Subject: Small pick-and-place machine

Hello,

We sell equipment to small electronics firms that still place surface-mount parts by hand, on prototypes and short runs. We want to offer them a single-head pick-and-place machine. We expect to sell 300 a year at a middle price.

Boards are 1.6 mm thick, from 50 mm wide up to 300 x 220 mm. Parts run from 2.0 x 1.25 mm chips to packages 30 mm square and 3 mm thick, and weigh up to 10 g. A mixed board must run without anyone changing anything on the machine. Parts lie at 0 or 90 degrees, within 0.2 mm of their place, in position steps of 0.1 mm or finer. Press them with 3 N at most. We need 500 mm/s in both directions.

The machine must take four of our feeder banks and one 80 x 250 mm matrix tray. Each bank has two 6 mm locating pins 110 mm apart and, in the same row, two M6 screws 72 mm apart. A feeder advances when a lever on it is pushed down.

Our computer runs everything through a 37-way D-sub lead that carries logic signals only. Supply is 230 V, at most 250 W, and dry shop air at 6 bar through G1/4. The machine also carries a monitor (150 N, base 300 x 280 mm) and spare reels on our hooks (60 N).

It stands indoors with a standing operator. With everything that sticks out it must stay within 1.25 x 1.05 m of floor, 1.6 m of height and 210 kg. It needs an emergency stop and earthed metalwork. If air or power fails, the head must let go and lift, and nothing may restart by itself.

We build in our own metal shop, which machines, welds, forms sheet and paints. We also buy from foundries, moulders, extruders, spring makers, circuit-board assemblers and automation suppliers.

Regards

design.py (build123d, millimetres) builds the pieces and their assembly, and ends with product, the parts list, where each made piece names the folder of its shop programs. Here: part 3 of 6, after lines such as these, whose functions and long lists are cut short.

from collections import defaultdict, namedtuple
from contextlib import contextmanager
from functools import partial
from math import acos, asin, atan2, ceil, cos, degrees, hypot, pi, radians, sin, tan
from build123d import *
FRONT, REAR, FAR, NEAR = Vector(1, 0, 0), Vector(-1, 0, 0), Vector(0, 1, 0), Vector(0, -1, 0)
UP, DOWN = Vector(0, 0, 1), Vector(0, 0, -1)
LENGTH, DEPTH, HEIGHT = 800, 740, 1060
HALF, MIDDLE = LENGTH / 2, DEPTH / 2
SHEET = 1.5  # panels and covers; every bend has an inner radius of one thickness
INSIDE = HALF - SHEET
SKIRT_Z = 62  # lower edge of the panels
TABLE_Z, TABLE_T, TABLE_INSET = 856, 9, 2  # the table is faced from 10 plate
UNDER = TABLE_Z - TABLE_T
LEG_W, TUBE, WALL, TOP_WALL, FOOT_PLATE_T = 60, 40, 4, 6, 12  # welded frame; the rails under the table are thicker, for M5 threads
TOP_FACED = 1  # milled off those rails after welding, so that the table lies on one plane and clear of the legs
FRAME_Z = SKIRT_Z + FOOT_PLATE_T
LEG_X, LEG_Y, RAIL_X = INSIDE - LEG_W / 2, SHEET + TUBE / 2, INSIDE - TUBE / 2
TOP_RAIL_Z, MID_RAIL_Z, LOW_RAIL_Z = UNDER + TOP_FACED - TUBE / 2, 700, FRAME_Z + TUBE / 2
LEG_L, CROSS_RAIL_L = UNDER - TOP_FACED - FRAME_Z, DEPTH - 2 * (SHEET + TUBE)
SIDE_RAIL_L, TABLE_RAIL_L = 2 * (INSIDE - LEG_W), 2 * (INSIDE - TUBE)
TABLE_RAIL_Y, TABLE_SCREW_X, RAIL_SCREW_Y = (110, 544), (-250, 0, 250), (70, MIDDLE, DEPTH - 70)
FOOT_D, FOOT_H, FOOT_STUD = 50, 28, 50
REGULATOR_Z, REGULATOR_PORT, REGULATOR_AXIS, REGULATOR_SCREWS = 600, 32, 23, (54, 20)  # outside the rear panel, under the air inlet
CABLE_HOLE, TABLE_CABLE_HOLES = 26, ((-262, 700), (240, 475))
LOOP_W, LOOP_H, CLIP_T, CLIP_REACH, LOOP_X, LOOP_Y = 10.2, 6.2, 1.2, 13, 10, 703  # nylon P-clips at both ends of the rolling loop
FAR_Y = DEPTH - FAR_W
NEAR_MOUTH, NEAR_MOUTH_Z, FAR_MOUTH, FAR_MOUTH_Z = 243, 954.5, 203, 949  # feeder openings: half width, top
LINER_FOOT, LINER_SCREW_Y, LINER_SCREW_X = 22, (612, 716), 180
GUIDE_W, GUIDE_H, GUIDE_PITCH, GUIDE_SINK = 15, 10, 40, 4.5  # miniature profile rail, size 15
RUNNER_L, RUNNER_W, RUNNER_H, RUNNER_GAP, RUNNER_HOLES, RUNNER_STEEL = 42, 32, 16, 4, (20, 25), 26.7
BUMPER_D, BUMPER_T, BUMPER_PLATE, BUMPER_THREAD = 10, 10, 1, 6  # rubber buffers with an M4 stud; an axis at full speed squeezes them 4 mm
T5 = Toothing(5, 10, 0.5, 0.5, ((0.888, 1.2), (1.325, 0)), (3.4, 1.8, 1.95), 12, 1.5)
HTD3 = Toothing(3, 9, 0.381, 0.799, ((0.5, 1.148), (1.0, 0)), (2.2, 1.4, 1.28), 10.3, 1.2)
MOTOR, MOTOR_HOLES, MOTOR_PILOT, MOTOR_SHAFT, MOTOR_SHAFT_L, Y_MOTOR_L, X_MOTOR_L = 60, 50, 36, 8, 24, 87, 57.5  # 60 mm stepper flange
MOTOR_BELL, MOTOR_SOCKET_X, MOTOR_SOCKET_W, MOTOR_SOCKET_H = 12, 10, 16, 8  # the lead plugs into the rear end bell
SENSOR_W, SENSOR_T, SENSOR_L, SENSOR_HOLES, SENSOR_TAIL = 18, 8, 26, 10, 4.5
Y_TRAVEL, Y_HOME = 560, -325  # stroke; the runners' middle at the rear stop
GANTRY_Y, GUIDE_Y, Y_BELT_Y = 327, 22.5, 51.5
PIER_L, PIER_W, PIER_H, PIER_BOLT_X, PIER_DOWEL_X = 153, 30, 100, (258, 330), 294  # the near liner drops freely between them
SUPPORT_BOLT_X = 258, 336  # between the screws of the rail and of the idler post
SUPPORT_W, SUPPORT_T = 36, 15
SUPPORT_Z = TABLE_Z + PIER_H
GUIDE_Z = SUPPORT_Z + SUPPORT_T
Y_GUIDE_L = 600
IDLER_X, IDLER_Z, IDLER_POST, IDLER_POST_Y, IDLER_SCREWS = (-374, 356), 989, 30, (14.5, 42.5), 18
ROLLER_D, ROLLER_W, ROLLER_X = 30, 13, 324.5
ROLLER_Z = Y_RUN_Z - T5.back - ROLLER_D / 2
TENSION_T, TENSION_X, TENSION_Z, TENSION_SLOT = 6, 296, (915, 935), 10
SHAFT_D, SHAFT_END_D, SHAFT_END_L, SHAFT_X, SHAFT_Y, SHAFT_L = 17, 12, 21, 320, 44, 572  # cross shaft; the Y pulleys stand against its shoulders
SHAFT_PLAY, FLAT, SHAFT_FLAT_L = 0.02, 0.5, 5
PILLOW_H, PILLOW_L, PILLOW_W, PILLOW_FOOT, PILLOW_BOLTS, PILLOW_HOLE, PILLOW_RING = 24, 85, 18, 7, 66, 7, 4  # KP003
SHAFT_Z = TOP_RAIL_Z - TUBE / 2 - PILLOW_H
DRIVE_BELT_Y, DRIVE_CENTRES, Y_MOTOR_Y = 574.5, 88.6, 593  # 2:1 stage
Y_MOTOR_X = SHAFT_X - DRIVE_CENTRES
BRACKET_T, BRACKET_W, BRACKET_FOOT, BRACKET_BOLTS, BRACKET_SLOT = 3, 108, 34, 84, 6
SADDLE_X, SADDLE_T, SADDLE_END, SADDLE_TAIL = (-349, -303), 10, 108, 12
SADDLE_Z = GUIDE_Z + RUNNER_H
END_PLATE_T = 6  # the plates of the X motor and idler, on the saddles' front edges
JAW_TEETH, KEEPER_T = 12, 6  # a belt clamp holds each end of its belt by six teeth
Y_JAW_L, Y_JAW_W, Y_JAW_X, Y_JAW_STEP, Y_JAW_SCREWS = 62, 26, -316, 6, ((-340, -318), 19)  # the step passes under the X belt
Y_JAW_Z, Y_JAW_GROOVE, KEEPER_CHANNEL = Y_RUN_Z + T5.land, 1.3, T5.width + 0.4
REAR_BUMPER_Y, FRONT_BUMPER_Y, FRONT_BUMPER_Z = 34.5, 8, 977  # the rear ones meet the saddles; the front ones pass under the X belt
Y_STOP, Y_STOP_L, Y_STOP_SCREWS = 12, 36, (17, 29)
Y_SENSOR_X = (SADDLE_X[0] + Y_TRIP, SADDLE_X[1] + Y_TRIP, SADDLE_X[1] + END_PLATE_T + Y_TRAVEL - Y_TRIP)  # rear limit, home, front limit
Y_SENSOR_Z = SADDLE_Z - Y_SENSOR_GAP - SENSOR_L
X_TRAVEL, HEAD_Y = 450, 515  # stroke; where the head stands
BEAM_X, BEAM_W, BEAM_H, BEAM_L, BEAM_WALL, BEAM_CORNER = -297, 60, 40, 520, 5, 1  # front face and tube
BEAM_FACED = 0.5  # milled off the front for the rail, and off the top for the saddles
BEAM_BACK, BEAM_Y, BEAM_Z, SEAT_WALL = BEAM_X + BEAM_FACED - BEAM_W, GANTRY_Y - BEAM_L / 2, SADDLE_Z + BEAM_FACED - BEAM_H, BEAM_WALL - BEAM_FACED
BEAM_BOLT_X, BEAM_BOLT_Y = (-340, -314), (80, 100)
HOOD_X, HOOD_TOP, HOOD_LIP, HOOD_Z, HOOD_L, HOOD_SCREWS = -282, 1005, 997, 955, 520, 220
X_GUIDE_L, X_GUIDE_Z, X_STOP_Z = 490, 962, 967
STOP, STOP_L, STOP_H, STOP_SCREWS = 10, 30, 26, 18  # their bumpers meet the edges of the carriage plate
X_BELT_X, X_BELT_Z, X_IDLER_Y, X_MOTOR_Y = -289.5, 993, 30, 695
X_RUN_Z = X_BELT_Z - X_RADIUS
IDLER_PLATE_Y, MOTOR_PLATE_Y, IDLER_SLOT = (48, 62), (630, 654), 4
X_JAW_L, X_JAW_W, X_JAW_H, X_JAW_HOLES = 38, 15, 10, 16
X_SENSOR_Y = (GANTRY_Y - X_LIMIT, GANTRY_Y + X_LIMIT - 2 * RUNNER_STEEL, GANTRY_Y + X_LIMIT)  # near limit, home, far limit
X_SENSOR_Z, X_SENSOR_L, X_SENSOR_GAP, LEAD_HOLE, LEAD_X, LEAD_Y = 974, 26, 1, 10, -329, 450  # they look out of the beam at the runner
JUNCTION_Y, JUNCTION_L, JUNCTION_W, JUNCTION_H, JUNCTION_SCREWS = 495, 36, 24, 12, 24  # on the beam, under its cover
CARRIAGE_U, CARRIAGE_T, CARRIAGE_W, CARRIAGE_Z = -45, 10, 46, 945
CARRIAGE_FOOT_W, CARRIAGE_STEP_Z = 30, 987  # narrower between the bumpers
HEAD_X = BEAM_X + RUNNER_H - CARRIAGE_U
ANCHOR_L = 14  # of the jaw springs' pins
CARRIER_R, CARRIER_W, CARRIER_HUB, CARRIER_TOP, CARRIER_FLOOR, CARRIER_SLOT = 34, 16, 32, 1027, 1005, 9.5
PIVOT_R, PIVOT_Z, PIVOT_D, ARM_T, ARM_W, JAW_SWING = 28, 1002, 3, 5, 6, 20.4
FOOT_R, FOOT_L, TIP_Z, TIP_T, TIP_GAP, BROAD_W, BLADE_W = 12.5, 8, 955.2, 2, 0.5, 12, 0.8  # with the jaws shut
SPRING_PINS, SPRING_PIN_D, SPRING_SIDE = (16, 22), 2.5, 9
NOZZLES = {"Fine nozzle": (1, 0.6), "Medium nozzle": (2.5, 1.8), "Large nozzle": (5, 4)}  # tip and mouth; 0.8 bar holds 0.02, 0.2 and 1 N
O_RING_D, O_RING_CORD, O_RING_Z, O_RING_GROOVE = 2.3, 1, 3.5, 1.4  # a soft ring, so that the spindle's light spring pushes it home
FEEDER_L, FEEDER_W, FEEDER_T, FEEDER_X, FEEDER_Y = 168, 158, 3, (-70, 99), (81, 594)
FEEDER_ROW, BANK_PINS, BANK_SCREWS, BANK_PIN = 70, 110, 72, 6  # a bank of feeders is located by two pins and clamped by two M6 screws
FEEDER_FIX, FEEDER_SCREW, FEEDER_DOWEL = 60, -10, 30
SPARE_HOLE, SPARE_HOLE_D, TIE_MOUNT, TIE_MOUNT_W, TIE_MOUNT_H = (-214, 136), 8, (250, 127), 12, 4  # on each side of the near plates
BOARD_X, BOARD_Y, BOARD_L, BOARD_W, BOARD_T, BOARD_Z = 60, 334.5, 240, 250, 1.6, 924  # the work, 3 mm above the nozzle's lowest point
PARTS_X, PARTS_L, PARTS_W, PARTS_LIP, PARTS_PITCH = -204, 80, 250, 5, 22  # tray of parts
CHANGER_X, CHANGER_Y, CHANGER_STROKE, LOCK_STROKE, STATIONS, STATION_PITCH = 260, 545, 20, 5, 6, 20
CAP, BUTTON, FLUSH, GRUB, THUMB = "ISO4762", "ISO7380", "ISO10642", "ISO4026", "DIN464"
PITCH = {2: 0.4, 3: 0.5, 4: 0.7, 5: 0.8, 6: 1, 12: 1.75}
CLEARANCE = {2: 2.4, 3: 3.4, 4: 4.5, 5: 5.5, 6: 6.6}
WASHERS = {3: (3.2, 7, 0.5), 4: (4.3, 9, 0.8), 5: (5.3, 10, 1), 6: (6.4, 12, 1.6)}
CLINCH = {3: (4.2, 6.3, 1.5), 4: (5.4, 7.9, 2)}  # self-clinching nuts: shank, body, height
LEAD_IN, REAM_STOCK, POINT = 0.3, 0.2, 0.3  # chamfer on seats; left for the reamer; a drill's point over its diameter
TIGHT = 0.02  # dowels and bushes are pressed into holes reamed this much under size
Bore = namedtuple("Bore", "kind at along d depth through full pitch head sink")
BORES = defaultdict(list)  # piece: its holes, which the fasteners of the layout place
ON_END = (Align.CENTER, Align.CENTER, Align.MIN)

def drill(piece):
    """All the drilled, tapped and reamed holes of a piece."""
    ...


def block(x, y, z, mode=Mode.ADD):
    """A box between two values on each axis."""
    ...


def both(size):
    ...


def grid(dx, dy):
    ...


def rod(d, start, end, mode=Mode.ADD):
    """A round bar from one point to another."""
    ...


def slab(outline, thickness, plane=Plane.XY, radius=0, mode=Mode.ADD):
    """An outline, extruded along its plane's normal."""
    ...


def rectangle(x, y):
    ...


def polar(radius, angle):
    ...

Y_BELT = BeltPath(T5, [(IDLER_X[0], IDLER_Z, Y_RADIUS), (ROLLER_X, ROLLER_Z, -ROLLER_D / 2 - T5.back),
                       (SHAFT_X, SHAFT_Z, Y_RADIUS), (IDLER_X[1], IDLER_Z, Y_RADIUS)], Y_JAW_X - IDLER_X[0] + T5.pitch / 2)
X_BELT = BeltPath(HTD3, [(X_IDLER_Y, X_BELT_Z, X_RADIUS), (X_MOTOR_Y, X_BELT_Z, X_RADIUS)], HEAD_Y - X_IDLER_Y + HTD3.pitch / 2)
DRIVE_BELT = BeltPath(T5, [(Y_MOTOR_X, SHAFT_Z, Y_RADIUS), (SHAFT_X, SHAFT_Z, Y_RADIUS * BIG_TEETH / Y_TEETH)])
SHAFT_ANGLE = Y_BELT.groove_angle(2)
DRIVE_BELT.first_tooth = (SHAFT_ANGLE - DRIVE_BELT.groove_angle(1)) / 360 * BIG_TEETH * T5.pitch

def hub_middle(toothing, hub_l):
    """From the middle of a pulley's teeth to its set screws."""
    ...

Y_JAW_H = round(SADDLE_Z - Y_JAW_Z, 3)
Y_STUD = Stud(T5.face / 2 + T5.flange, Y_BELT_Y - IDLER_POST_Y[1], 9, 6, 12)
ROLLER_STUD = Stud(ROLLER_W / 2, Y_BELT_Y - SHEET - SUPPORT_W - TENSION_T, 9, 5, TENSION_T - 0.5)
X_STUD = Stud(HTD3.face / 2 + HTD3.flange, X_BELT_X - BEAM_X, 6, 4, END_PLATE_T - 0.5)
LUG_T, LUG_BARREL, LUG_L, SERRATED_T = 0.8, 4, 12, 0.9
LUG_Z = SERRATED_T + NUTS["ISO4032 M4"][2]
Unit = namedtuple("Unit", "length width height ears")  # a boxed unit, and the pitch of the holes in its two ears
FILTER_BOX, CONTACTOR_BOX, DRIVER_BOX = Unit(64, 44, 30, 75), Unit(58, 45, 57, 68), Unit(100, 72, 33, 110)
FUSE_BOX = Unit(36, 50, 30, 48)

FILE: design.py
VALVE_BOX, EJECTOR_BOX, SWITCH_BOX = Unit(126, 56, 32, 138), Unit(70, 20, 40, 82), Unit(40, 30, 30, 52)
SWITCH_PORT = SWITCH_BOX.width / 2 + 8  # end of the pressure switch's fittings, from its middle
EAR_T, VALVE_PITCH, VALVE_COUNT = 3, 17, 7
VALVE_PORTS = [(k, 8) for k in range(VALVE_COUNT)] + [(2, 22), (5, 22)]  # valve and height; the double-acting cylinders take two


def boxed(unit):
    block(both(unit.length), both(unit.width), (0, unit.height))
    block(both(unit.ears + 10), both(max(unit.width / 2, 14)), (0, EAR_T))


def make_filter():
    with BuildPart() as can:
        boxed(FILTER_BOX)
        drill("Mains filter")
    return can.part


def make_fuse_block():
    with BuildPart() as body:
        boxed(FUSE_BOX)
        with Locations((0, 0, FUSE_BOX.height)), GridLocations(12, 0, 3, 1):  # pull-out carriers
            Box(9, 28, 10, align=ON_END)
        drill("Fuse block")
    return body.part


def make_contactor():
    with BuildPart() as body:
        boxed(CONTACTOR_BOX)
        for y in both(CONTACTOR_BOX.width):
            block(both(CONTACTOR_BOX.length), (y - 10, y + 10), (42, CONTACTOR_BOX.height), Mode.SUBTRACT)
        drill("Contactor")
    return body.part


def make_driver():
    with BuildPart() as body:
        boxed(DRIVER_BOX)
        with Locations((0, 8, DRIVER_BOX.height)), GridLocations(8, 0, 11, 1):  # fins
            Box(5, 56, 20, mode=Mode.SUBTRACT)
        block(both(80), (-DRIVER_BOX.width / 2 - 8, 0), (8, 22))  # terminals
        drill("Stepper driver")
    return body.part


def make_valves():
    with BuildPart() as manifold:
        boxed(VALVE_BOX)
        with GridLocations(VALVE_PITCH, 0, VALVE_COUNT, 1):
            with Locations((0, -8, VALVE_BOX.height)):
                Box(15, 66, 26, align=ON_END)
        for k, z in VALVE_PORTS:  # push-in fittings
            x = (k - (VALVE_COUNT - 1) / 2) * VALVE_PITCH
            rod(9, (x, VALVE_BOX.width / 2, z), (x, VALVE_BOX.width / 2 + 8, z))
        drill("Valve manifold")
    return manifold.part


def make_ejector():
    with BuildPart() as body:
        boxed(EJECTOR_BOX)
        block((-5, 30), both(16), (EJECTOR_BOX.height, EJECTOR_BOX.height + 22))  # vacuum switch
        rod(12, (-22, 0, EJECTOR_BOX.height), (-22, 0, EJECTOR_BOX.height + 28))  # silencer
        drill("Ejector")
    return body.part


def make_pressure_switch():
    """The air passes through it along y."""
    with BuildPart() as body:
        boxed(SWITCH_BOX)
        for s in (-1, 1):  # push-in fittings
            rod(9, (0, s * SWITCH_BOX.width / 2, 8), (0, s * SWITCH_PORT, 8))
        drill("Pressure switch")
    return body.part


def make_regulator():
    """y is up, z out from the panel; the shop's air comes in at +x."""
    z = REGULATOR_AXIS
    with BuildPart() as body:
        slab(rectangle(both(REGULATOR_SCREWS[0] + 12), (-18, REGULATOR_SCREWS[1] + 8)), EAR_T, radius=3)  # wall bracket
        block(both(40), both(36), (EAR_T, z + 20))
        rod(34, (0, -80, z), (0, 0, z))  # bowl
        rod(28, (0, 0, z), (0, 60, z))  # knob
        rod(36, (0, 0, z + 20), (0, 0, z + 36))  # gauge
        rod(18, (-REGULATOR_PORT, 0, z), (REGULATOR_PORT, 0, z))  # ports
        rod(11.4, (REGULATOR_PORT - 10, 0, z), (REGULATOR_PORT, 0, z), Mode.SUBTRACT)  # G1/4
        drill("Filter regulator")
    return body.part


def make_work_board():
    with BuildPart() as board:
        block(both(BOARD_L), both(BOARD_W), (-BOARD_T, 0))
        with Locations((0, 60, 0)), GridLocations(45, 40, 4, 2):  # parts already placed
            Box(9, 4, 1.5, align=ON_END)
    return board.part


def make_parts_tray():
    with BuildPart() as tray:
        block(both(PARTS_L), both(PARTS_W), (-BOARD_T, 0))
        slab(rectangle(both(PARTS_L), both(PARTS_W - 2 * PARTS_LIP)), -6, radius=2)
        with GridLocations(PARTS_PITCH, PARTS_PITCH, 3, 9):  # pockets, each with its part
            Box(12, 8, 3, mode=Mode.SUBTRACT)
            Box(9, 4, 1.5, align=(Align.CENTER, Align.CENTER, Align.MAX))
    return tray.part


# ================================================================ layout: where each copy sits, what fastens it, and in what order
PLACES, BODIES = defaultdict(list), defaultdict(list)
WHERE, BODY_OF, SCREWS, JOINS, ORDER = {}, {}, {}, [], []
BENCHES = [ORDER]
# Screws and nuts on the beam and the head, all set screws and the idlers' studs go in with medium threadlocker.
SCREW_NAMES = {CAP: "Cap screw", BUTTON: "Button screw", FLUSH: "Countersunk screw", GRUB: "Set screw", THUMB: "Thumb screw"}
COUNTERBORE = {3: 6, 4: 8}


def pose(origin, z_dir=UP, x_dir=None):
    return Location(Plane(origin, x_dir=x_dir or (FRONT if abs(z_dir.X) < 0.5 else FAR), z_dir=z_dir))


def add_copy(piece, place, body="frame"):
    PLACES[piece].append(place)
    copy = f"{piece}-{len(PLACES[piece])}"
    WHERE[copy], BODY_OF[copy] = place, body
    BODIES[body].append(copy)
    return copy


def step(copies, way=UP, travel=60, **words):
    BENCHES[-1].append({"put": copies, **(words if {"path", "in_place"} & set(words) else {"from": way, "travel": travel, **words})})


def fit(piece, place, way=UP, travel=60, body="frame", **words):
    """Put one copy in its place, coming from the given way."""
    copy = add_copy(piece, place, body)
    step([copy], way, travel, **words)
    return copy


def fit_unit(parts, way=UP, travel=60, **words):
    """Put the fixed and the moving parts of a bought unit in one step: (piece, place, body) each."""
    copies = [add_copy(*part) for part in parts]
    step(copies, way, travel, **words)
    return copies


def join(kind, copy, *others):
    JOINS.extend([copy, other, kind] for other in others)


@contextmanager
def on_the_bench(group, way=UP, travel=200, **words):
    """What is fitted inside is built aside, and then goes in as one."""
    BENCHES.append([])
    yield
    steps = BENCHES.pop()
    BENCHES[-1].append({"group": group, "steps": steps})
    step(["@" + group], way, travel, **words)


def hole(copy, at, along, d, depth, kind="clear", full=0, pitch=0, head=0, sink=0):
    """Give a copy's piece a hole. It is blind if it has a full length."""
    local = Plane(WHERE[copy])
    start = local.to_local_coords(Vector(at))
    axis = local.to_local_coords(Vector(at) + along) - start
    bores = BORES[copy.rpartition("-")[0]]
    for old in bores:  # copies of a piece share their holes
        if (old.kind, old.d) == (kind, d) and any((start - Vector(old.at) - Vector(old.along) * s).length < 0.01 for s in (0, old.depth * old.through)):
            return
    start, axis = (tuple(round(c, 4) + 0.0 for c in v) for v in (start, axis))
    bores.append(Bore(kind, start, axis, d, depth, not full, full or depth, pitch, head, sink))


def tap(copy, at, along, d, engaged=0, wall=0, pitch=0):
    """A thread: through a wall, or blind for a screw that enters so far."""
    pitch = pitch or PITCH[d]
    full = 0 if wall else ceil(2 * (engaged + 1.5 * pitch)) / 2
    hole(copy, at, along, d, wall or full + ceil(4 * pitch) / 2, "tapped", full, pitch)


def ream(copy, at, along, d, depth, blind=False):
    hole(copy, at, along, d, depth + blind, "reamed", depth * blind, head=round(d + 2 * LEAD_IN, 1))

def fasten(standard, d, length, spots, way, grip, into, wall=0, sink=0, washer=False, body=None, **words):
    """Screws with their heads toward `way`. grip: (copy, thickness) of what they pass, None where it has a slot.
    They end in the copy `into`: through its wall, or in blind holes."""
    name = f"{SCREW_NAMES[standard]} M{d}x{length}"
    SCREWS[name] = standard, d, length
    body, lift = body or BODY_OF[into or grip[0][0]], WASHERS[d][2] if washer else 0
    for spot in map(Vector, spots):
        deep = 0
        for copy, thickness in grip:
            if copy:
                head = 0 if deep else COUNTERBORE[d] if sink else round(2.24 * d, 2) if standard == FLUSH else 0
                hole(copy, spot - way * deep, -way, CLEARANCE[d], thickness, head=head, sink=0 if deep else sink)
            deep += thickness
        if into:
            tap(into, spot - way * deep, -way, d, length + sink - lift - deep, wall)
    if washer:
        step([add_copy(f"Washer M{d}", pose(spot, way), body) for spot in spots], way, 10)
    screws = [add_copy(name, pose(Vector(spot) + way * (lift - sink), way), body) for spot in spots]
    step(screws, way, words.pop("travel", length + sink + 2), **words)
    return screws


def fasten_inside(tube, size, thickness, length, spots, way, grip, into, wall, d=5, faced=0):
    """Screws that bear on the inside of a tube's far wall, which may be faced; they go in through access holes at the spots."""
    for spot in spots:
        hole(tube, spot, -way, 2 * d, thickness)
        hole(tube, Vector(spot) - way * (size - faced), way, CLEARANCE[d], thickness - faced)
    fasten(CAP, d, length, [Vector(spot) - way * (size - thickness) for spot in spots], way, [(None, thickness - faced), *grip], into, wall,
           body=BODY_OF[tube], travel=size + length)


def set_screw(d, length, tip, way, hub, wall, gap=0):
    """A set screw whose tip bears on a shaft; the hub's wall is measured from the tip."""
    name = f"{SCREW_NAMES[GRUB]} M{d}x{length}"
    SCREWS[name] = GRUB, d, length
    tap(hub, tip + way * wall, -way, d, wall=wall - gap + 1)
    return fit(name, pose(tip + way * length, way, way.cross(Vector(1, 2, 3))), way, wall + 2, BODY_OF[hub])


def nut(standard, spot, way, body="frame", travel=15, **words):
    """A nut that stands on the spot, toward `way`."""
    return fit("Nut " + standard.split()[1] + " thin" * standard.startswith("ISO4035"), pose(spot, way), words.pop("comes", way), travel, body, **words)


def dowel(d, length, spot, way, into):
    """A pin from the spot along `way`, pressed into a copy. Those in the head are pivots, guides and stops, and are hardened."""
    kind = "Dowel" if BODY_OF[into] == "frame" else "Hardened dowel"
    copy = fit(f"{kind} {d}x{length}", pose(spot, way, way.cross(Vector(1, 2, 3))), way, length + 2, BODY_OF[into])
    join("press", copy, into)
    return copy


def clinch_nut(d, spot, way, sheet, thickness):
    """It stands on the spot, toward `way`."""
    hole(sheet, spot, -way, CLINCH[d][0], thickness)
    join("press", fit(f"Clinch nut M{d}", pose(spot, way), way, 10, BODY_OF[sheet]), sheet)


def earth_stud(sheet, thickness, spot, way, lead):
    """A stud on the sheet's bare face, with serrated washer, nut, lug, serrated washer and nut; the wire leaves along `lead`."""
    body, spot = BODY_OF[sheet], Vector(spot)
    hole(sheet, spot, -way, 4, thickness)
    join("press", fit("Earth stud", pose(spot - way * thickness, way), -way, 20, body), sheet)
    for z in (0, LUG_Z + LUG_T):
        if z:
            fit("Earth lug", pose(spot + way * LUG_Z, way, lead), way, 20, body)
        fit("Serrated washer", pose(spot + way * z, way), way, 20, body)
        nut("ISO4032 M4", spot + way * (z + SERRATED_T), way, body, 20)
    LUGS.append([spot + way * (LUG_Z + LUG_BARREL / 2) + lead * LUG_L, lead])


def fit_clip(x, z, body):
    """A P-clip for the rolling loop. Gives the spot of its screw."""
    fit("Cable clip", pose((x, LOOP_Y, z), UP, NEAR), UP, 20, body)
    return Vector(x, LOOP_Y - CLIP_REACH, z + 2 * CLIP_T)


def across(y, side):
    """A y of the gantry's near side (side -1), or its mirror image (side 1)."""
    return GANTRY_Y + side * (GANTRY_Y - y)


def on_head(u, v, z):
    return Vector(HEAD_X + u, HEAD_Y + v, z)


def on_changer(x, y, z):
    return Vector(CHANGER_X + x, CHANGER_Y + y, z)


SIDES = {-1: "Near", 1: "Far"}
ENDS = {-1: "Rear", 1: "Front"}
LEGS, RAILS, PART, LUGS = {}, {}, {}, []  # copies that later steps fasten to; PART: those that joints and cables name


def build_frame():
    def leg(end, side):
        place = pose((end * LEG_X, MIDDLE + side * (MIDDLE - LEG_Y), FRAME_Z), UP, FRONT * end)
        LEGS[end, side] = fit("Post leg" if (end, side) == (-1, 1) else "Leg", place, FAR if side > 0 else FRONT)

    def side_rail(side):
        RAILS[side] = fit("Side rail", pose((-SIDE_RAIL_L / 2, MIDDLE + side * (MIDDLE - LEG_Y), LOW_RAIL_Z), FRONT), FAR * side)
        join("weld", RAILS[side], LEGS[-1, side], LEGS[1, side])

    def cross_rail(piece, end, z):
        RAILS[end, z] = fit(piece, pose((end * RAIL_X, MIDDLE - end * CROSS_RAIL_L / 2, z), FAR * end, FRONT * end), FAR)

    leg(-1, -1)
    for end in ENDS:
        if end > 0:
            for y in TABLE_RAIL_Y:
                RAILS[y] = fit("Table rail", pose((-TABLE_RAIL_L / 2, y, TOP_RAIL_Z), FRONT, NEAR), FRONT)
        for piece, z in ((f"{ENDS[end]} top rail", TOP_RAIL_Z), (f"{ENDS[end]} middle rail", MID_RAIL_Z), ("Bottom rail", LOW_RAIL_Z)):
            cross_rail(piece, end, z)
            if end > 0 and z == TOP_RAIL_Z:
                leg(1, -1)
    for end in ENDS:
        leg(end, 1)
    for side in SIDES:
        side_rail(side)
    for end in ENDS:
        join("weld", RAILS[end, TOP_RAIL_Z], *[RAILS[y] for y in TABLE_RAIL_Y])
        for z in (TOP_RAIL_Z, MID_RAIL_Z, LOW_RAIL_Z):
            join("weld", RAILS[end, z], LEGS[end, -1], LEGS[end, 1])
    for (end, side), copy in LEGS.items():
        x, y = end * LEG_X, MIDDLE + side * (MIDDLE - LEG_Y)
        foot_plate = fit("Foot plate", Pos(x, y, SKIRT_Z), DOWN, 20)
        join("weld", foot_plate, copy)
        tap(foot_plate, (x, y, SKIRT_Z), UP, 12, wall=FOOT_PLATE_T)
        with on_the_bench(f"{SIDES[side]} {ENDS[end]} foot".lower(), DOWN, 30):
            fit_unit([("Foot stud", Pos(x, y, FOOT_H)), ("Foot base", Pos(x, y, FOOT_H))])
            nut("ISO4032 M12", (x, y, SKIRT_Z), DOWN, travel=30, comes=UP)
    table = PART["table"] = fit("Table", Pos(0, 0, UNDER))
    for end in ENDS:
        fasten(FLUSH, 5, 16, [(end * RAIL_X, y, TABLE_Z) for y in RAIL_SCREW_Y], UP, [(table, TABLE_T)], RAILS[end, TOP_RAIL_Z], TOP_WALL - TOP_FACED)
    for y in TABLE_RAIL_Y:
        fasten(FLUSH, 5, 16, [(x, y, TABLE_Z) for x in TABLE_SCREW_X], UP, [(table, TABLE_T)], RAILS[y], TOP_WALL - TOP_FACED)
    for x, y in TABLE_CABLE_HOLES:
        join("snap", fit("Table bush", Pos(x, y, TABLE_Z), UP, 20), table)
    hole(table, (*SPARE_HOLE, TABLE_Z), DOWN, SPARE_HOLE_D, TABLE_T)
    join("glue", fit("Tie mount", Pos(*TIE_MOUNT, TABLE_Z), UP, 10), table)


def fit_feeder_plates():
    table, top = PART["table"], TABLE_Z + FEEDER_T
    for side, y in zip(SIDES, FEEDER_Y):
        for x in FEEDER_X:
            pins = [Vector(x + dx, y - side * FEEDER_DOWEL, top) for dx in (-FEEDER_FIX, FEEDER_FIX)]
            for pin in pins:
                ream(table, pin - UP * FEEDER_T, DOWN, 4 - TIGHT, TABLE_T)
                dowel(4, 10, pin - UP * 10, UP, table)
            feeder = fit("Feeder plate", pose((x, y, TABLE_Z), UP, REAR * side), UP, 20)
            ream(feeder, (x + side * FEEDER_FIX, y - side * FEEDER_DOWEL, top), DOWN, 4 + TIGHT, FEEDER_T)
            row = y - side * FEEDER_ROW
            for pin_x, screw_x in zip(both(BANK_PINS), both(BANK_SCREWS)):
                ream(feeder, (x + pin_x, row, top), DOWN, BANK_PIN, FEEDER_T)
                hole(table, (x + pin_x, row, TABLE_Z), DOWN, CLEARANCE[BANK_PIN], TABLE_T)
                hole(feeder, (x + screw_x, row, top), DOWN, CLEARANCE[6], FEEDER_T)
                tap(table, (x + screw_x, row, TABLE_Z), DOWN, 6, wall=TABLE_T)
            fasten(FLUSH, 3, 8, [(x + dx, y - side * FEEDER_SCREW, top) for dx in (-FEEDER_FIX, FEEDER_FIX)], UP, [(feeder, FEEDER_T)], table, TABLE_T)


def fit_guide(piece, centre, along, up, length, runner_at, seat, wall, body, rider):
    """A profile rail with its runner, screwed down at every hole."""
    rail, carriage = fit_unit([(f"{piece} rail", pose(centre, up, along), body), (f"{piece} runner", pose(centre + along * runner_at, up, along), rider)], up)
    count = int((length - 12) // GUIDE_PITCH) + 1
    spots = [centre + along * (k - (count - 1) / 2) * GUIDE_PITCH + up * GUIDE_H for k in range(count)]
    covered = [spot for spot in spots if abs((spot - centre).dot(along) - runner_at) < RUNNER_L / 2 + 3]
    fasten(CAP, 3, 10, [spot for spot in spots if spot not in covered], up, [(rail, GUIDE_H)], seat, wall, GUIDE_SINK)
    fasten(CAP, 3, 10, covered, up, [(rail, GUIDE_H)], seat, wall, GUIDE_SINK, aside={carriage: along * (-2 * RUNNER_L if runner_at > 0 else 2 * RUNNER_L)})
    return carriage


def fit_bumper(spot, way, seat, wall=0):
    """A rubber buffer, screwed by its stud into the seat at the spot. Gives the rubber."""
    tap(seat, spot, -way, 4, BUMPER_THREAD, wall)
    return fit_unit([(piece, pose(spot, way), BODY_OF[seat]) for piece in ("Bumper stud", "Bumper")], way, BUMPER_THREAD + 2)[1]


def fit_idler(name, piece, stud, centre, outward, x_dir, seat, wall, body):
    tap(seat, centre - outward * stud.seat, -outward, stud.thread, stud.length, wall)
    place = pose(centre, outward, x_dir)
    PART[name] = fit_unit([(f"{piece} stud", place, body), (piece, place, name)], outward, 60)[1]
    PART[name + " axis"] = centre


def in_xz(angle):
    return Vector(cos(radians(angle)), 0, sin(radians(angle)))


def in_yz(angle):
    return Vector(0, cos(radians(angle)), sin(radians(angle)))


def build_y_side(side):
    table, inward, y, belt_y, label = PART["table"], FAR * -side, across(GUIDE_Y, side), across(Y_BELT_Y, side), SIDES[side].lower()
    piers = {}
    for end in ENDS:
        pin = Vector(end * PIER_DOWEL_X, y, TABLE_Z)
        ream(table, pin, DOWN, 6 - TIGHT, TABLE_T)
        dowel(6, 16, pin - UP * 8, UP, table)
        piers[end] = PART[side, end, "pier"] = fit("Pier", pose((end * (INSIDE - PIER_L / 2), y, TABLE_Z), UP, FRONT * end), UP, 20)
        ream(piers[end], pin, UP, 6 + TIGHT, 9, blind=True)
        fasten(CAP, 6, 20, [(end * x, y, UNDER) for x in PIER_BOLT_X], DOWN, [(table, TABLE_T)], piers[end])
    place = Pos(0, across(SHEET + SUPPORT_W / 2, side), SUPPORT_Z)
    if side < 0:
        with on_the_bench("near support with liner", UP, 120):
            support = fit("Near support", place)
            liner = fit("Near liner", Pos(0, 0, TABLE_Z), DOWN, 20)
            fasten(BUTTON, 4, 8, [(x, y, NEAR_MOUTH_Z) for x in (-LINER_SCREW_X, LINER_SCREW_X)], DOWN, [(liner, SHEET)], support)
    else:
        with on_the_bench("far liner", UP, 120):
            liner = fit("Far liner", Pos(0, FAR_Y, TABLE_Z))
            join("weld", fit("Cable trough", Pos(0, LOOP_Y, FAR_MOUTH_Z + SHEET), UP, 20), liner)
            clinch_nut(3, Vector(LOOP_X, LOOP_Y - CLIP_REACH, FAR_MOUTH_Z), DOWN, liner, SHEET)
            fasten(BUTTON, 3, 6, [fit_clip(LOOP_X, FAR_MOUTH_Z + SHEET, "frame")], UP, [(None, 2 * CLIP_T)], None, body="frame")
        spots = [(end * (FAR_MOUTH + LINER_FOOT - 8), at, TABLE_Z + SHEET) for end in ENDS for at in LINER_SCREW_Y]
        fasten(BUTTON, 4, 8, spots, UP, [(liner, SHEET)], table, TABLE_T)
        support = fit("Far support", place)
    PART[side, "support"] = support
    for end in ENDS:
        fasten(FLUSH, 6, 25, [(end * x, y, GUIDE_Z) for x in SUPPORT_BOLT_X], UP, [(support, SUPPORT_T)], piers[end])
    middle = Vector(Y_HOME + Y_TRAVEL / 2, y, GUIDE_Z)
    PART[side, "runner"] = fit_guide("Y", middle, FRONT, UP, Y_GUIDE_L, -Y_TRAVEL / 2, support, 0, "frame", "beam")
    spot = Vector(SADDLE_X[1] + END_PLATE_T + Y_TRAVEL + BUMPER_T, across(FRONT_BUMPER_Y, side), GUIDE_Z)
    with on_the_bench(f"{label} Y stop", UP, 30):
        stop = fit("Y stop", Pos(spot))
        PART[side, 1, "bumper"] = fit_bumper((spot.X, spot.Y, FRONT_BUMPER_Z), REAR, stop)
    fasten(FLUSH, 4, 20, [spot + (dx, 0, Y_STOP) for dx in Y_STOP_SCREWS], UP, [(stop, Y_STOP)], support)
    for end, x, wheel in zip(ENDS, IDLER_X, (0, 3)):
        post = fit("Idler post", pose((x, y, GUIDE_Z), UP, REAR * side))
        fasten(CAP, 4, 35, [(x + dx, y, GUIDE_Z + IDLER_POST) for dx in both(IDLER_SCREWS)], UP, [(post, IDLER_POST)], support)
        if end < 0:
            PART[side, end, "bumper"] = fit_bumper((x + IDLER_POST / 2, across(REAR_BUMPER_Y, side), SADDLE_Z + SADDLE_T / 2), FRONT, post)
        fit_idler(f"{label} {ENDS[end].lower()} idler", "Y idler", Y_STUD, Vector(x, belt_y, IDLER_Z), inward, in_xz(Y_BELT.groove_angle(wheel)), post, 0, "frame")
    face = across(SHEET + SUPPORT_W + TENSION_T, side)
    tension = fit("Tension plate", pose((ROLLER_X, face + TENSION_T * (side > 0), ROLLER_Z), NEAR), inward, 20)
    fasten(CAP, 5, 16, [(TENSION_X, face, z) for z in TENSION_Z], inward, [(None, TENSION_T)], piers[1], washer=True)
    fit_idler(f"{label} roller", "Tension roller", ROLLER_STUD, Vector(ROLLER_X, belt_y, ROLLER_Z), inward, FRONT, tension, TENSION_T, "frame")


def fit_sensor(tail, along, outward, seat, wall, length):
    across_it = outward.cross(along)
    sensor = fit("Proximity sensor", pose(tail, along, across_it), outward, 20, BODY_OF[seat])
    spots = [tail + along * SENSOR_TAIL + outward * SENSOR_T + across_it * s for s in both(SENSOR_HOLES)]
    fasten(BUTTON, 3, length, spots, outward, [(sensor, SENSOR_T)], seat, wall)


def fit_pulley(piece, form, centre, hub_way, x_dir, hub_d, hub_l, shaft_d, screw, body, comes, travel):
    """A pulley with one set screw on the shaft's flat, and one a quarter turn on."""
    wheel = fit(piece, pose(centre, hub_way, x_dir), comes, travel, body)
    flat = shaft_d / 2 - FLAT
    middle, beside, r = centre + hub_way * hub_middle(form, hub_l), hub_way.cross(x_dir), (shaft_d - SHAFT_PLAY * (shaft_d > MOTOR_SHAFT)) / 2
    set_screw(*screw, middle + x_dir * flat, x_dir, wheel, hub_d / 2 - flat, FLAT)
    set_screw(*screw, middle + beside * r, beside, wheel, hub_d / 2 - r)
    return wheel


def fit_motor(axis, face, shaft_way, socket, x_dir, body):
    rotor = f"{axis} motor"
    PART[axis, "socket"] = (face + socket * (MOTOR + MOTOR_SOCKET_H) / 2 + socket.cross(shaft_way) * MOTOR_SOCKET_X
                            + shaft_way * (MOTOR_BELL - (Y_MOTOR_L if axis == "Y" else X_MOTOR_L)))
    PART[axis, "case"], PART[axis, "rotor"] = fit_unit([(f"{axis} motor", pose(face, shaft_way, socket.cross(shaft_way)), body),
                                                        (f"{axis} motor rotor", pose(face, shaft_way, x_dir), rotor)])
    return PART[axis, "case"]


def build_y_drive():
    table, flats = PART["table"], in_xz(SHAFT_ANGLE)
    with on_the_bench("cross shaft", path=[DOWN * 70, REAR * 200, NEAR * DEPTH]):
        fit("Cross shaft", pose((SHAFT_X, SHAFT_Y, SHAFT_Z), FAR, flats), body="cross shaft")
        for side, y in zip(SIDES, TABLE_RAIL_Y):
            centre = Vector(SHAFT_X, y, SHAFT_Z)
            _, insert = fit_unit([("Pillow block", pose(centre, FAR)), ("Pillow insert", pose(centre, FAR), "cross shaft")], FAR * side, 100)
            set_screw(4, 4, centre + FAR * (PILLOW_W / 2 + 4) + DOWN * (SHAFT_D - SHAFT_PLAY) / 2, DOWN, insert, PILLOW_RING)
        PART["big pulley"] = fit_pulley("Big pulley", T5, Vector(SHAFT_X, DRIVE_BELT_Y, SHAFT_Z), FAR, flats, 40, 8, SHAFT_D, (4, 6), "cross shaft", FAR, 60)
        for side in SIDES:
            centre = Vector(SHAFT_X, across(Y_BELT_Y, side), SHAFT_Z)
            PART[side, "pulley"] = fit_pulley("Y pulley", T5, centre, FAR, flats, 23, 6, SHAFT_END_D, (4, 6), "cross shaft", FAR * side, 30)
    for y in TABLE_RAIL_Y:
        spots = [(SHAFT_X + dx, y, SHAFT_Z + PILLOW_H - PILLOW_FOOT) for dx in both(PILLOW_BOLTS)]
        fasten(CAP, 5, 16, spots, DOWN, [(None, PILLOW_FOOT)], RAILS[y], TOP_WALL, washer=True)
    face, flat = Vector(Y_MOTOR_X, Y_MOTOR_Y, SHAFT_Z), in_xz(DRIVE_BELT.groove_angle(0))
    with on_the_bench("Y motor", DOWN, 120):
        motor = fit_motor("Y", face, NEAR, DOWN, flat, "frame")
        centre = Vector(Y_MOTOR_X, DRIVE_BELT_Y, SHAFT_Z)
        PART["Y", "pulley"] = fit_pulley("Y motor pulley", T5, centre, FAR, flat, 23, 6, MOTOR_SHAFT, (4, 6), "Y motor", NEAR, 30)
        bracket = fit("Motor bracket", Pos(face), NEAR)
        fasten(CAP, 4, 10, [face + (x, -BRACKET_T, z) for x, z in grid(MOTOR_HOLES, MOTOR_HOLES)], NEAR, [(bracket, BRACKET_T)], motor)
    spots = [(Y_MOTOR_X + dx, Y_MOTOR_Y + BRACKET_FOOT / 2, UNDER - BRACKET_T) for dx in both(BRACKET_BOLTS)]
    fasten(CAP, 6, 12, spots, DOWN, [(None, BRACKET_T)], table, TABLE_T, washer=True)
    fit("Drive belt", pose((0, DRIVE_BELT_Y + T5.width / 2, 0), NEAR), in_place="wound")  # endless: it slips on over the shaft's end
    for x in Y_SENSOR_X:
        fit_sensor(Vector(x, across(SHEET, 1), Y_SENSOR_Z), UP, FAR, PART[1, "support"], 0, 12)


LOOP_END = SADDLE_X[1] + END_PLATE_T / 2, X_BELT_Z + MOTOR / 2 + 2  # x and z of the clip on the motor plate


def build_beam():
    saddles, saddle_top, plate_x = {}, SADDLE_Z + SADDLE_T, SADDLE_X[1] + END_PLATE_T
    with on_the_bench("beam", UP, 100):
        beam = PART["beam"] = fit("Beam", pose((BEAM_BACK + BEAM_W / 2, BEAM_Y, BEAM_Z + BEAM_H / 2), FAR), body="beam")
        for side, name in SIDES.items():
            saddles[side] = PART[side, "saddle"] = fit(f"{name} saddle", Pos(sum(SADDLE_X) / 2, across(GUIDE_Y, side), SADDLE_Z), body="beam")
            spots = [(x, across(y, side), BEAM_Z) for x in BEAM_BOLT_X for y in BEAM_BOLT_Y]
            fasten_inside(beam, BEAM_H, BEAM_WALL, 12, spots, DOWN, [], saddles[side], SADDLE_T, faced=BEAM_FACED)
        middle = Vector(BEAM_X, GANTRY_Y, X_GUIDE_Z)
        PART["X runner"] = fit_guide("X", middle, FAR, FRONT, X_GUIDE_L, HEAD_Y - GANTRY_Y, beam, SEAT_WALL, "beam", "head")
        for side in SIDES:
            centre, inward = Vector(BEAM_X, GANTRY_Y + side * ((X_TRAVEL + CARRIAGE_FOOT_W + STOP) / 2 + BUMPER_T), X_STOP_Z), NEAR * side
            stop = fit("Stop", pose(centre, FRONT, inward), FRONT, 20, "beam")
            fasten(BUTTON, 4, 30, [centre + (STOP_H, 0, dz) for dz in both(STOP_SCREWS)], FRONT, [(stop, STOP_H)], beam, SEAT_WALL)
            PART[side, "X bumper"] = fit_bumper(centre + FRONT * (RUNNER_H + CARRIAGE_T / 2) + inward * STOP / 2, inward, stop, STOP)
        for y in X_SENSOR_Y:
            tap(beam, (BEAM_X, y, X_SENSOR_Z), REAR, 5, wall=SEAT_WALL, pitch=0.5)
            with on_the_bench(f"X sensor {len(PLACES['Barrel sensor']) + 1}", FRONT, 30, aside={PART["X runner"]: NEAR * 2 * RUNNER_L}):
                fit("Barrel sensor", pose((BEAM_X + RUNNER_GAP - X_SENSOR_GAP, y, X_SENSOR_Z), FRONT), body="beam")
                fit("Barrel sensor nut", pose((BEAM_X, y, X_SENSOR_Z), FRONT), FRONT, 6, "beam")
        hole(beam, (LEAD_X, LEAD_Y, SADDLE_Z), DOWN, LEAD_HOLE, SEAT_WALL)
        join("snap", fit("Beam bush", Pos(LEAD_X, LEAD_Y, SADDLE_Z), UP, 15, "beam"), beam)
        junction = fit("Sensor junction", Pos(LEAD_X, JUNCTION_Y, SADDLE_Z), UP, 20, "beam")
        fasten(BUTTON, 3, 16, [(LEAD_X, JUNCTION_Y + dy, SADDLE_Z + JUNCTION_H) for dy in both(JUNCTION_SCREWS)], UP, [(junction, JUNCTION_H)], beam, SEAT_WALL)
        face, flat, edge_z = Vector(SADDLE_X[1], X_MOTOR_Y, X_BELT_Z), in_yz(X_BELT.groove_angle(1)), SADDLE_Z + SADDLE_T / 2
        mount = fit("Motor plate", pose(face, FRONT), FRONT, 20, "beam")
        fasten(CAP, 4, 14, [(plate_x, y, edge_z) for y in MOTOR_PLATE_Y], FRONT, [(mount, END_PLATE_T)], saddles[1])
        hole(mount, face, FRONT, MOTOR_PILOT + 0.05, END_PLATE_T, "reamed", head=MOTOR_PILOT + 0.05 + 2 * LEAD_IN)
        with on_the_bench("X motor", REAR, 40):
            motor = fit_motor("X", face, FRONT, UP, flat, "beam")
            centre = Vector(X_BELT_X, X_MOTOR_Y, X_BELT_Z)
            PART["X", "pulley"] = fit_pulley("X pulley", HTD3, centre, REAR, flat, 16, 5, MOTOR_SHAFT, (3, 4), "X motor", FRONT, 30)
        fasten(CAP, 4, 14, [face + (END_PLATE_T, y, z) for y, z in grid(MOTOR_HOLES, MOTOR_HOLES)], FRONT, [(mount, END_PLATE_T)], motor)
        fasten(BUTTON, 3, 8, [fit_clip(*LOOP_END, "beam")], UP, [(None, 2 * CLIP_T)], mount)
        mount = PART["idler plate"] = fit("Idler plate", pose((SADDLE_X[1], X_IDLER_Y, X_BELT_Z), FRONT), FRONT, 20, "beam")
        fasten(CAP, 4, 14, [(plate_x, y, edge_z) for y in IDLER_PLATE_Y], FRONT, [(None, END_PLATE_T)], saddles[-1], washer=True)
        fit_idler("X idler", "X idler", X_STUD, Vector(X_BELT_X, X_IDLER_Y, X_BELT_Z), FRONT, in_yz(X_BELT.groove_angle(0)), mount, END_PLATE_T, "beam")
    for side in SIDES:
        y, belt_y = across(GUIDE_Y, side), across(Y_BELT_Y, side)
        fasten(CAP, 3, 10, [(Y_HOME + dx, y + dy, saddle_top) for dx, dy in grid(*RUNNER_HOLES)], UP, [(saddles[side], SADDLE_T)], PART[side, "runner"], sink=3.5)
        jaw = PART[side, "jaw"] = fit("Y belt jaw", Pos(Y_JAW_X, belt_y, Y_JAW_Z), DOWN, 40, "beam")
        PART[side, "belt"] = fit("Y belt", pose((0, belt_y + T5.width / 2, 0), NEAR), in_place="wound")
        keeper = fit("Y belt keeper", Pos(Y_JAW_X, belt_y, Y_JAW_Z), DOWN, 30, "beam")
        spots = [(x, belt_y + dy, saddle_top) for x in Y_JAW_SCREWS[0] for dy in both(Y_JAW_SCREWS[1])]
        fasten(CAP, 3, 30, spots, UP, [(saddles[side] if side < 0 else None, SADDLE_T), (jaw, Y_JAW_H)], keeper, KEEPER_T, washer=side > 0)
    fit("X belt", pose((X_BELT_X - HTD3.width / 2, 0, 0), FRONT), body="beam", in_place="wound")
    back, face = CARRIAGE_U, CARRIAGE_U + CARRIAGE_T
    jaw_z, keeper_z = X_RUN_Z + HTD3.land, X_RUN_Z - HTD3.back - KEEPER_T
    jaw = fit("X belt jaw", Pos(on_head(back, 0, jaw_z)), FRONT, 30, "head")
    keeper = fit("X belt keeper", Pos(on_head(back, 0, keeper_z)), FRONT, 30, "head")
    carriage = PART["carriage"] = fit("Carriage plate", pose(on_head(back, 0, CARRIAGE_Z), FRONT), FRONT, 30, "head")
    fasten(CAP, 3, 10, [on_head(face, v, X_GUIDE_Z + dz) for v, dz in grid(*RUNNER_HOLES)], FRONT, [(carriage, CARRIAGE_T)], PART["X runner"], sink=3.5)
    for copy, z in ((jaw, X_BELT_Z - 1.5), (keeper, keeper_z + KEEPER_T / 2)):
        fasten(CAP, 3, 12, [on_head(face, v, z) for v in both(X_JAW_HOLES)], FRONT, [(carriage, CARRIAGE_T)], copy, sink=3.5)
    hood_x = BEAM_BACK - SHEET
    hood = fit("Beam cover", Pos(hood_x, GANTRY_Y, HOOD_TOP), UP, 70, "beam")
    fasten(BUTTON, 4, 8, [(hood_x, GANTRY_Y + k * HOOD_SCREWS, X_STOP_Z) for k in (-1, 0, 1)], REAR, [(hood, SHEET)], beam, BEAM_WALL)


def fit_ram(name, place, body, rider, way, travel):
    PART[name], PART[name + " rod"] = fit_unit([(name, place, body), (name + " rod", place, rider)], way, travel)


def fit_nozzle(station, seat, body, way):
    """Two of each size."""
    with on_the_bench(f"nozzle {station + 1}", way, 45):
        copy = PART["nozzle", station] = fit(list(NOZZLES)[station // 2], Pos(seat), body=body)
        seal = fit("O-ring", Pos(seat + UP * O_RING_Z), UP, 8, body)
    return copy, seal


def build_jaws(carrier):
    for k in range(4):
        out, body = polar(1, 90 * k), f"jaw {k + 1}"
        axis, pivot = out.cross(UP), on_head(0, 0, PIVOT_Z) + out * PIVOT_R
        swung = Location(Plane(pivot, x_dir=out, z_dir=axis)) * Rot(0, 0, JAW_SWING)  # the arm's own frame, jaws open
        arm_frame = Plane(swung)
        sole = arm_frame.from_local_coords((FOOT_R - PIVOT_R, TIP_Z - PIVOT_Z, 0))
        pins = [pivot - UP * drop for drop in SPRING_PINS]
        beside = FAR if k % 2 == 0 else FRONT
        with on_the_bench(body, out, 40):
            arm = PART[body] = fit("Jaw arm", swung, body=body)
            ream(arm, pivot + axis * ARM_T / 2, -axis, PIVOT_D + 0.04, ARM_T)
            for pin in pins:
                ream(arm, pin + axis * ARM_T / 2, -axis, SPRING_PIN_D - TIGHT, ARM_T)
            PART[body, "pin"] = pins[k % 2] + beside * SPRING_SIDE
            join("press", fit("Spring anchor", pose(pins[k % 2] - beside * ARM_T / 2, beside, UP), beside, ANCHOR_L + 2, body), arm)
            fit(("Broad tip", "Blade tip")[k % 2], pose(sole - arm_frame.x_dir * FOOT_R, arm_frame.y_dir, arm_frame.x_dir), -arm_frame.y_dir, 10, body)
            SCREWS["Cap screw M2x5"] = CAP, 2, 5
            tap(arm, sole + arm_frame.y_dir * TIP_T, arm_frame.y_dir, 2, 5 - TIP_T)
            fit("Cap screw M2x5", pose(sole, -arm_frame.y_dir, axis), -arm_frame.y_dir, 8, body)
        ream(carrier, pivot + axis * CARRIER_W / 2, -axis, PIVOT_D - TIGHT, CARRIER_W)
        dowel(PIVOT_D, CARRIER_W, pivot - axis * CARRIER_W / 2, axis, carrier)
    for k in (1, 2):
        start, end = PART[f"jaw {k}", "pin"], PART[f"jaw {k + 2}", "pin"]
        along = (end - start).normalized()
        fit("Jaw spring", pose(start + along * SPRING_PIN_D / 2, along, UP), DOWN, 50, f"jaw {k}")
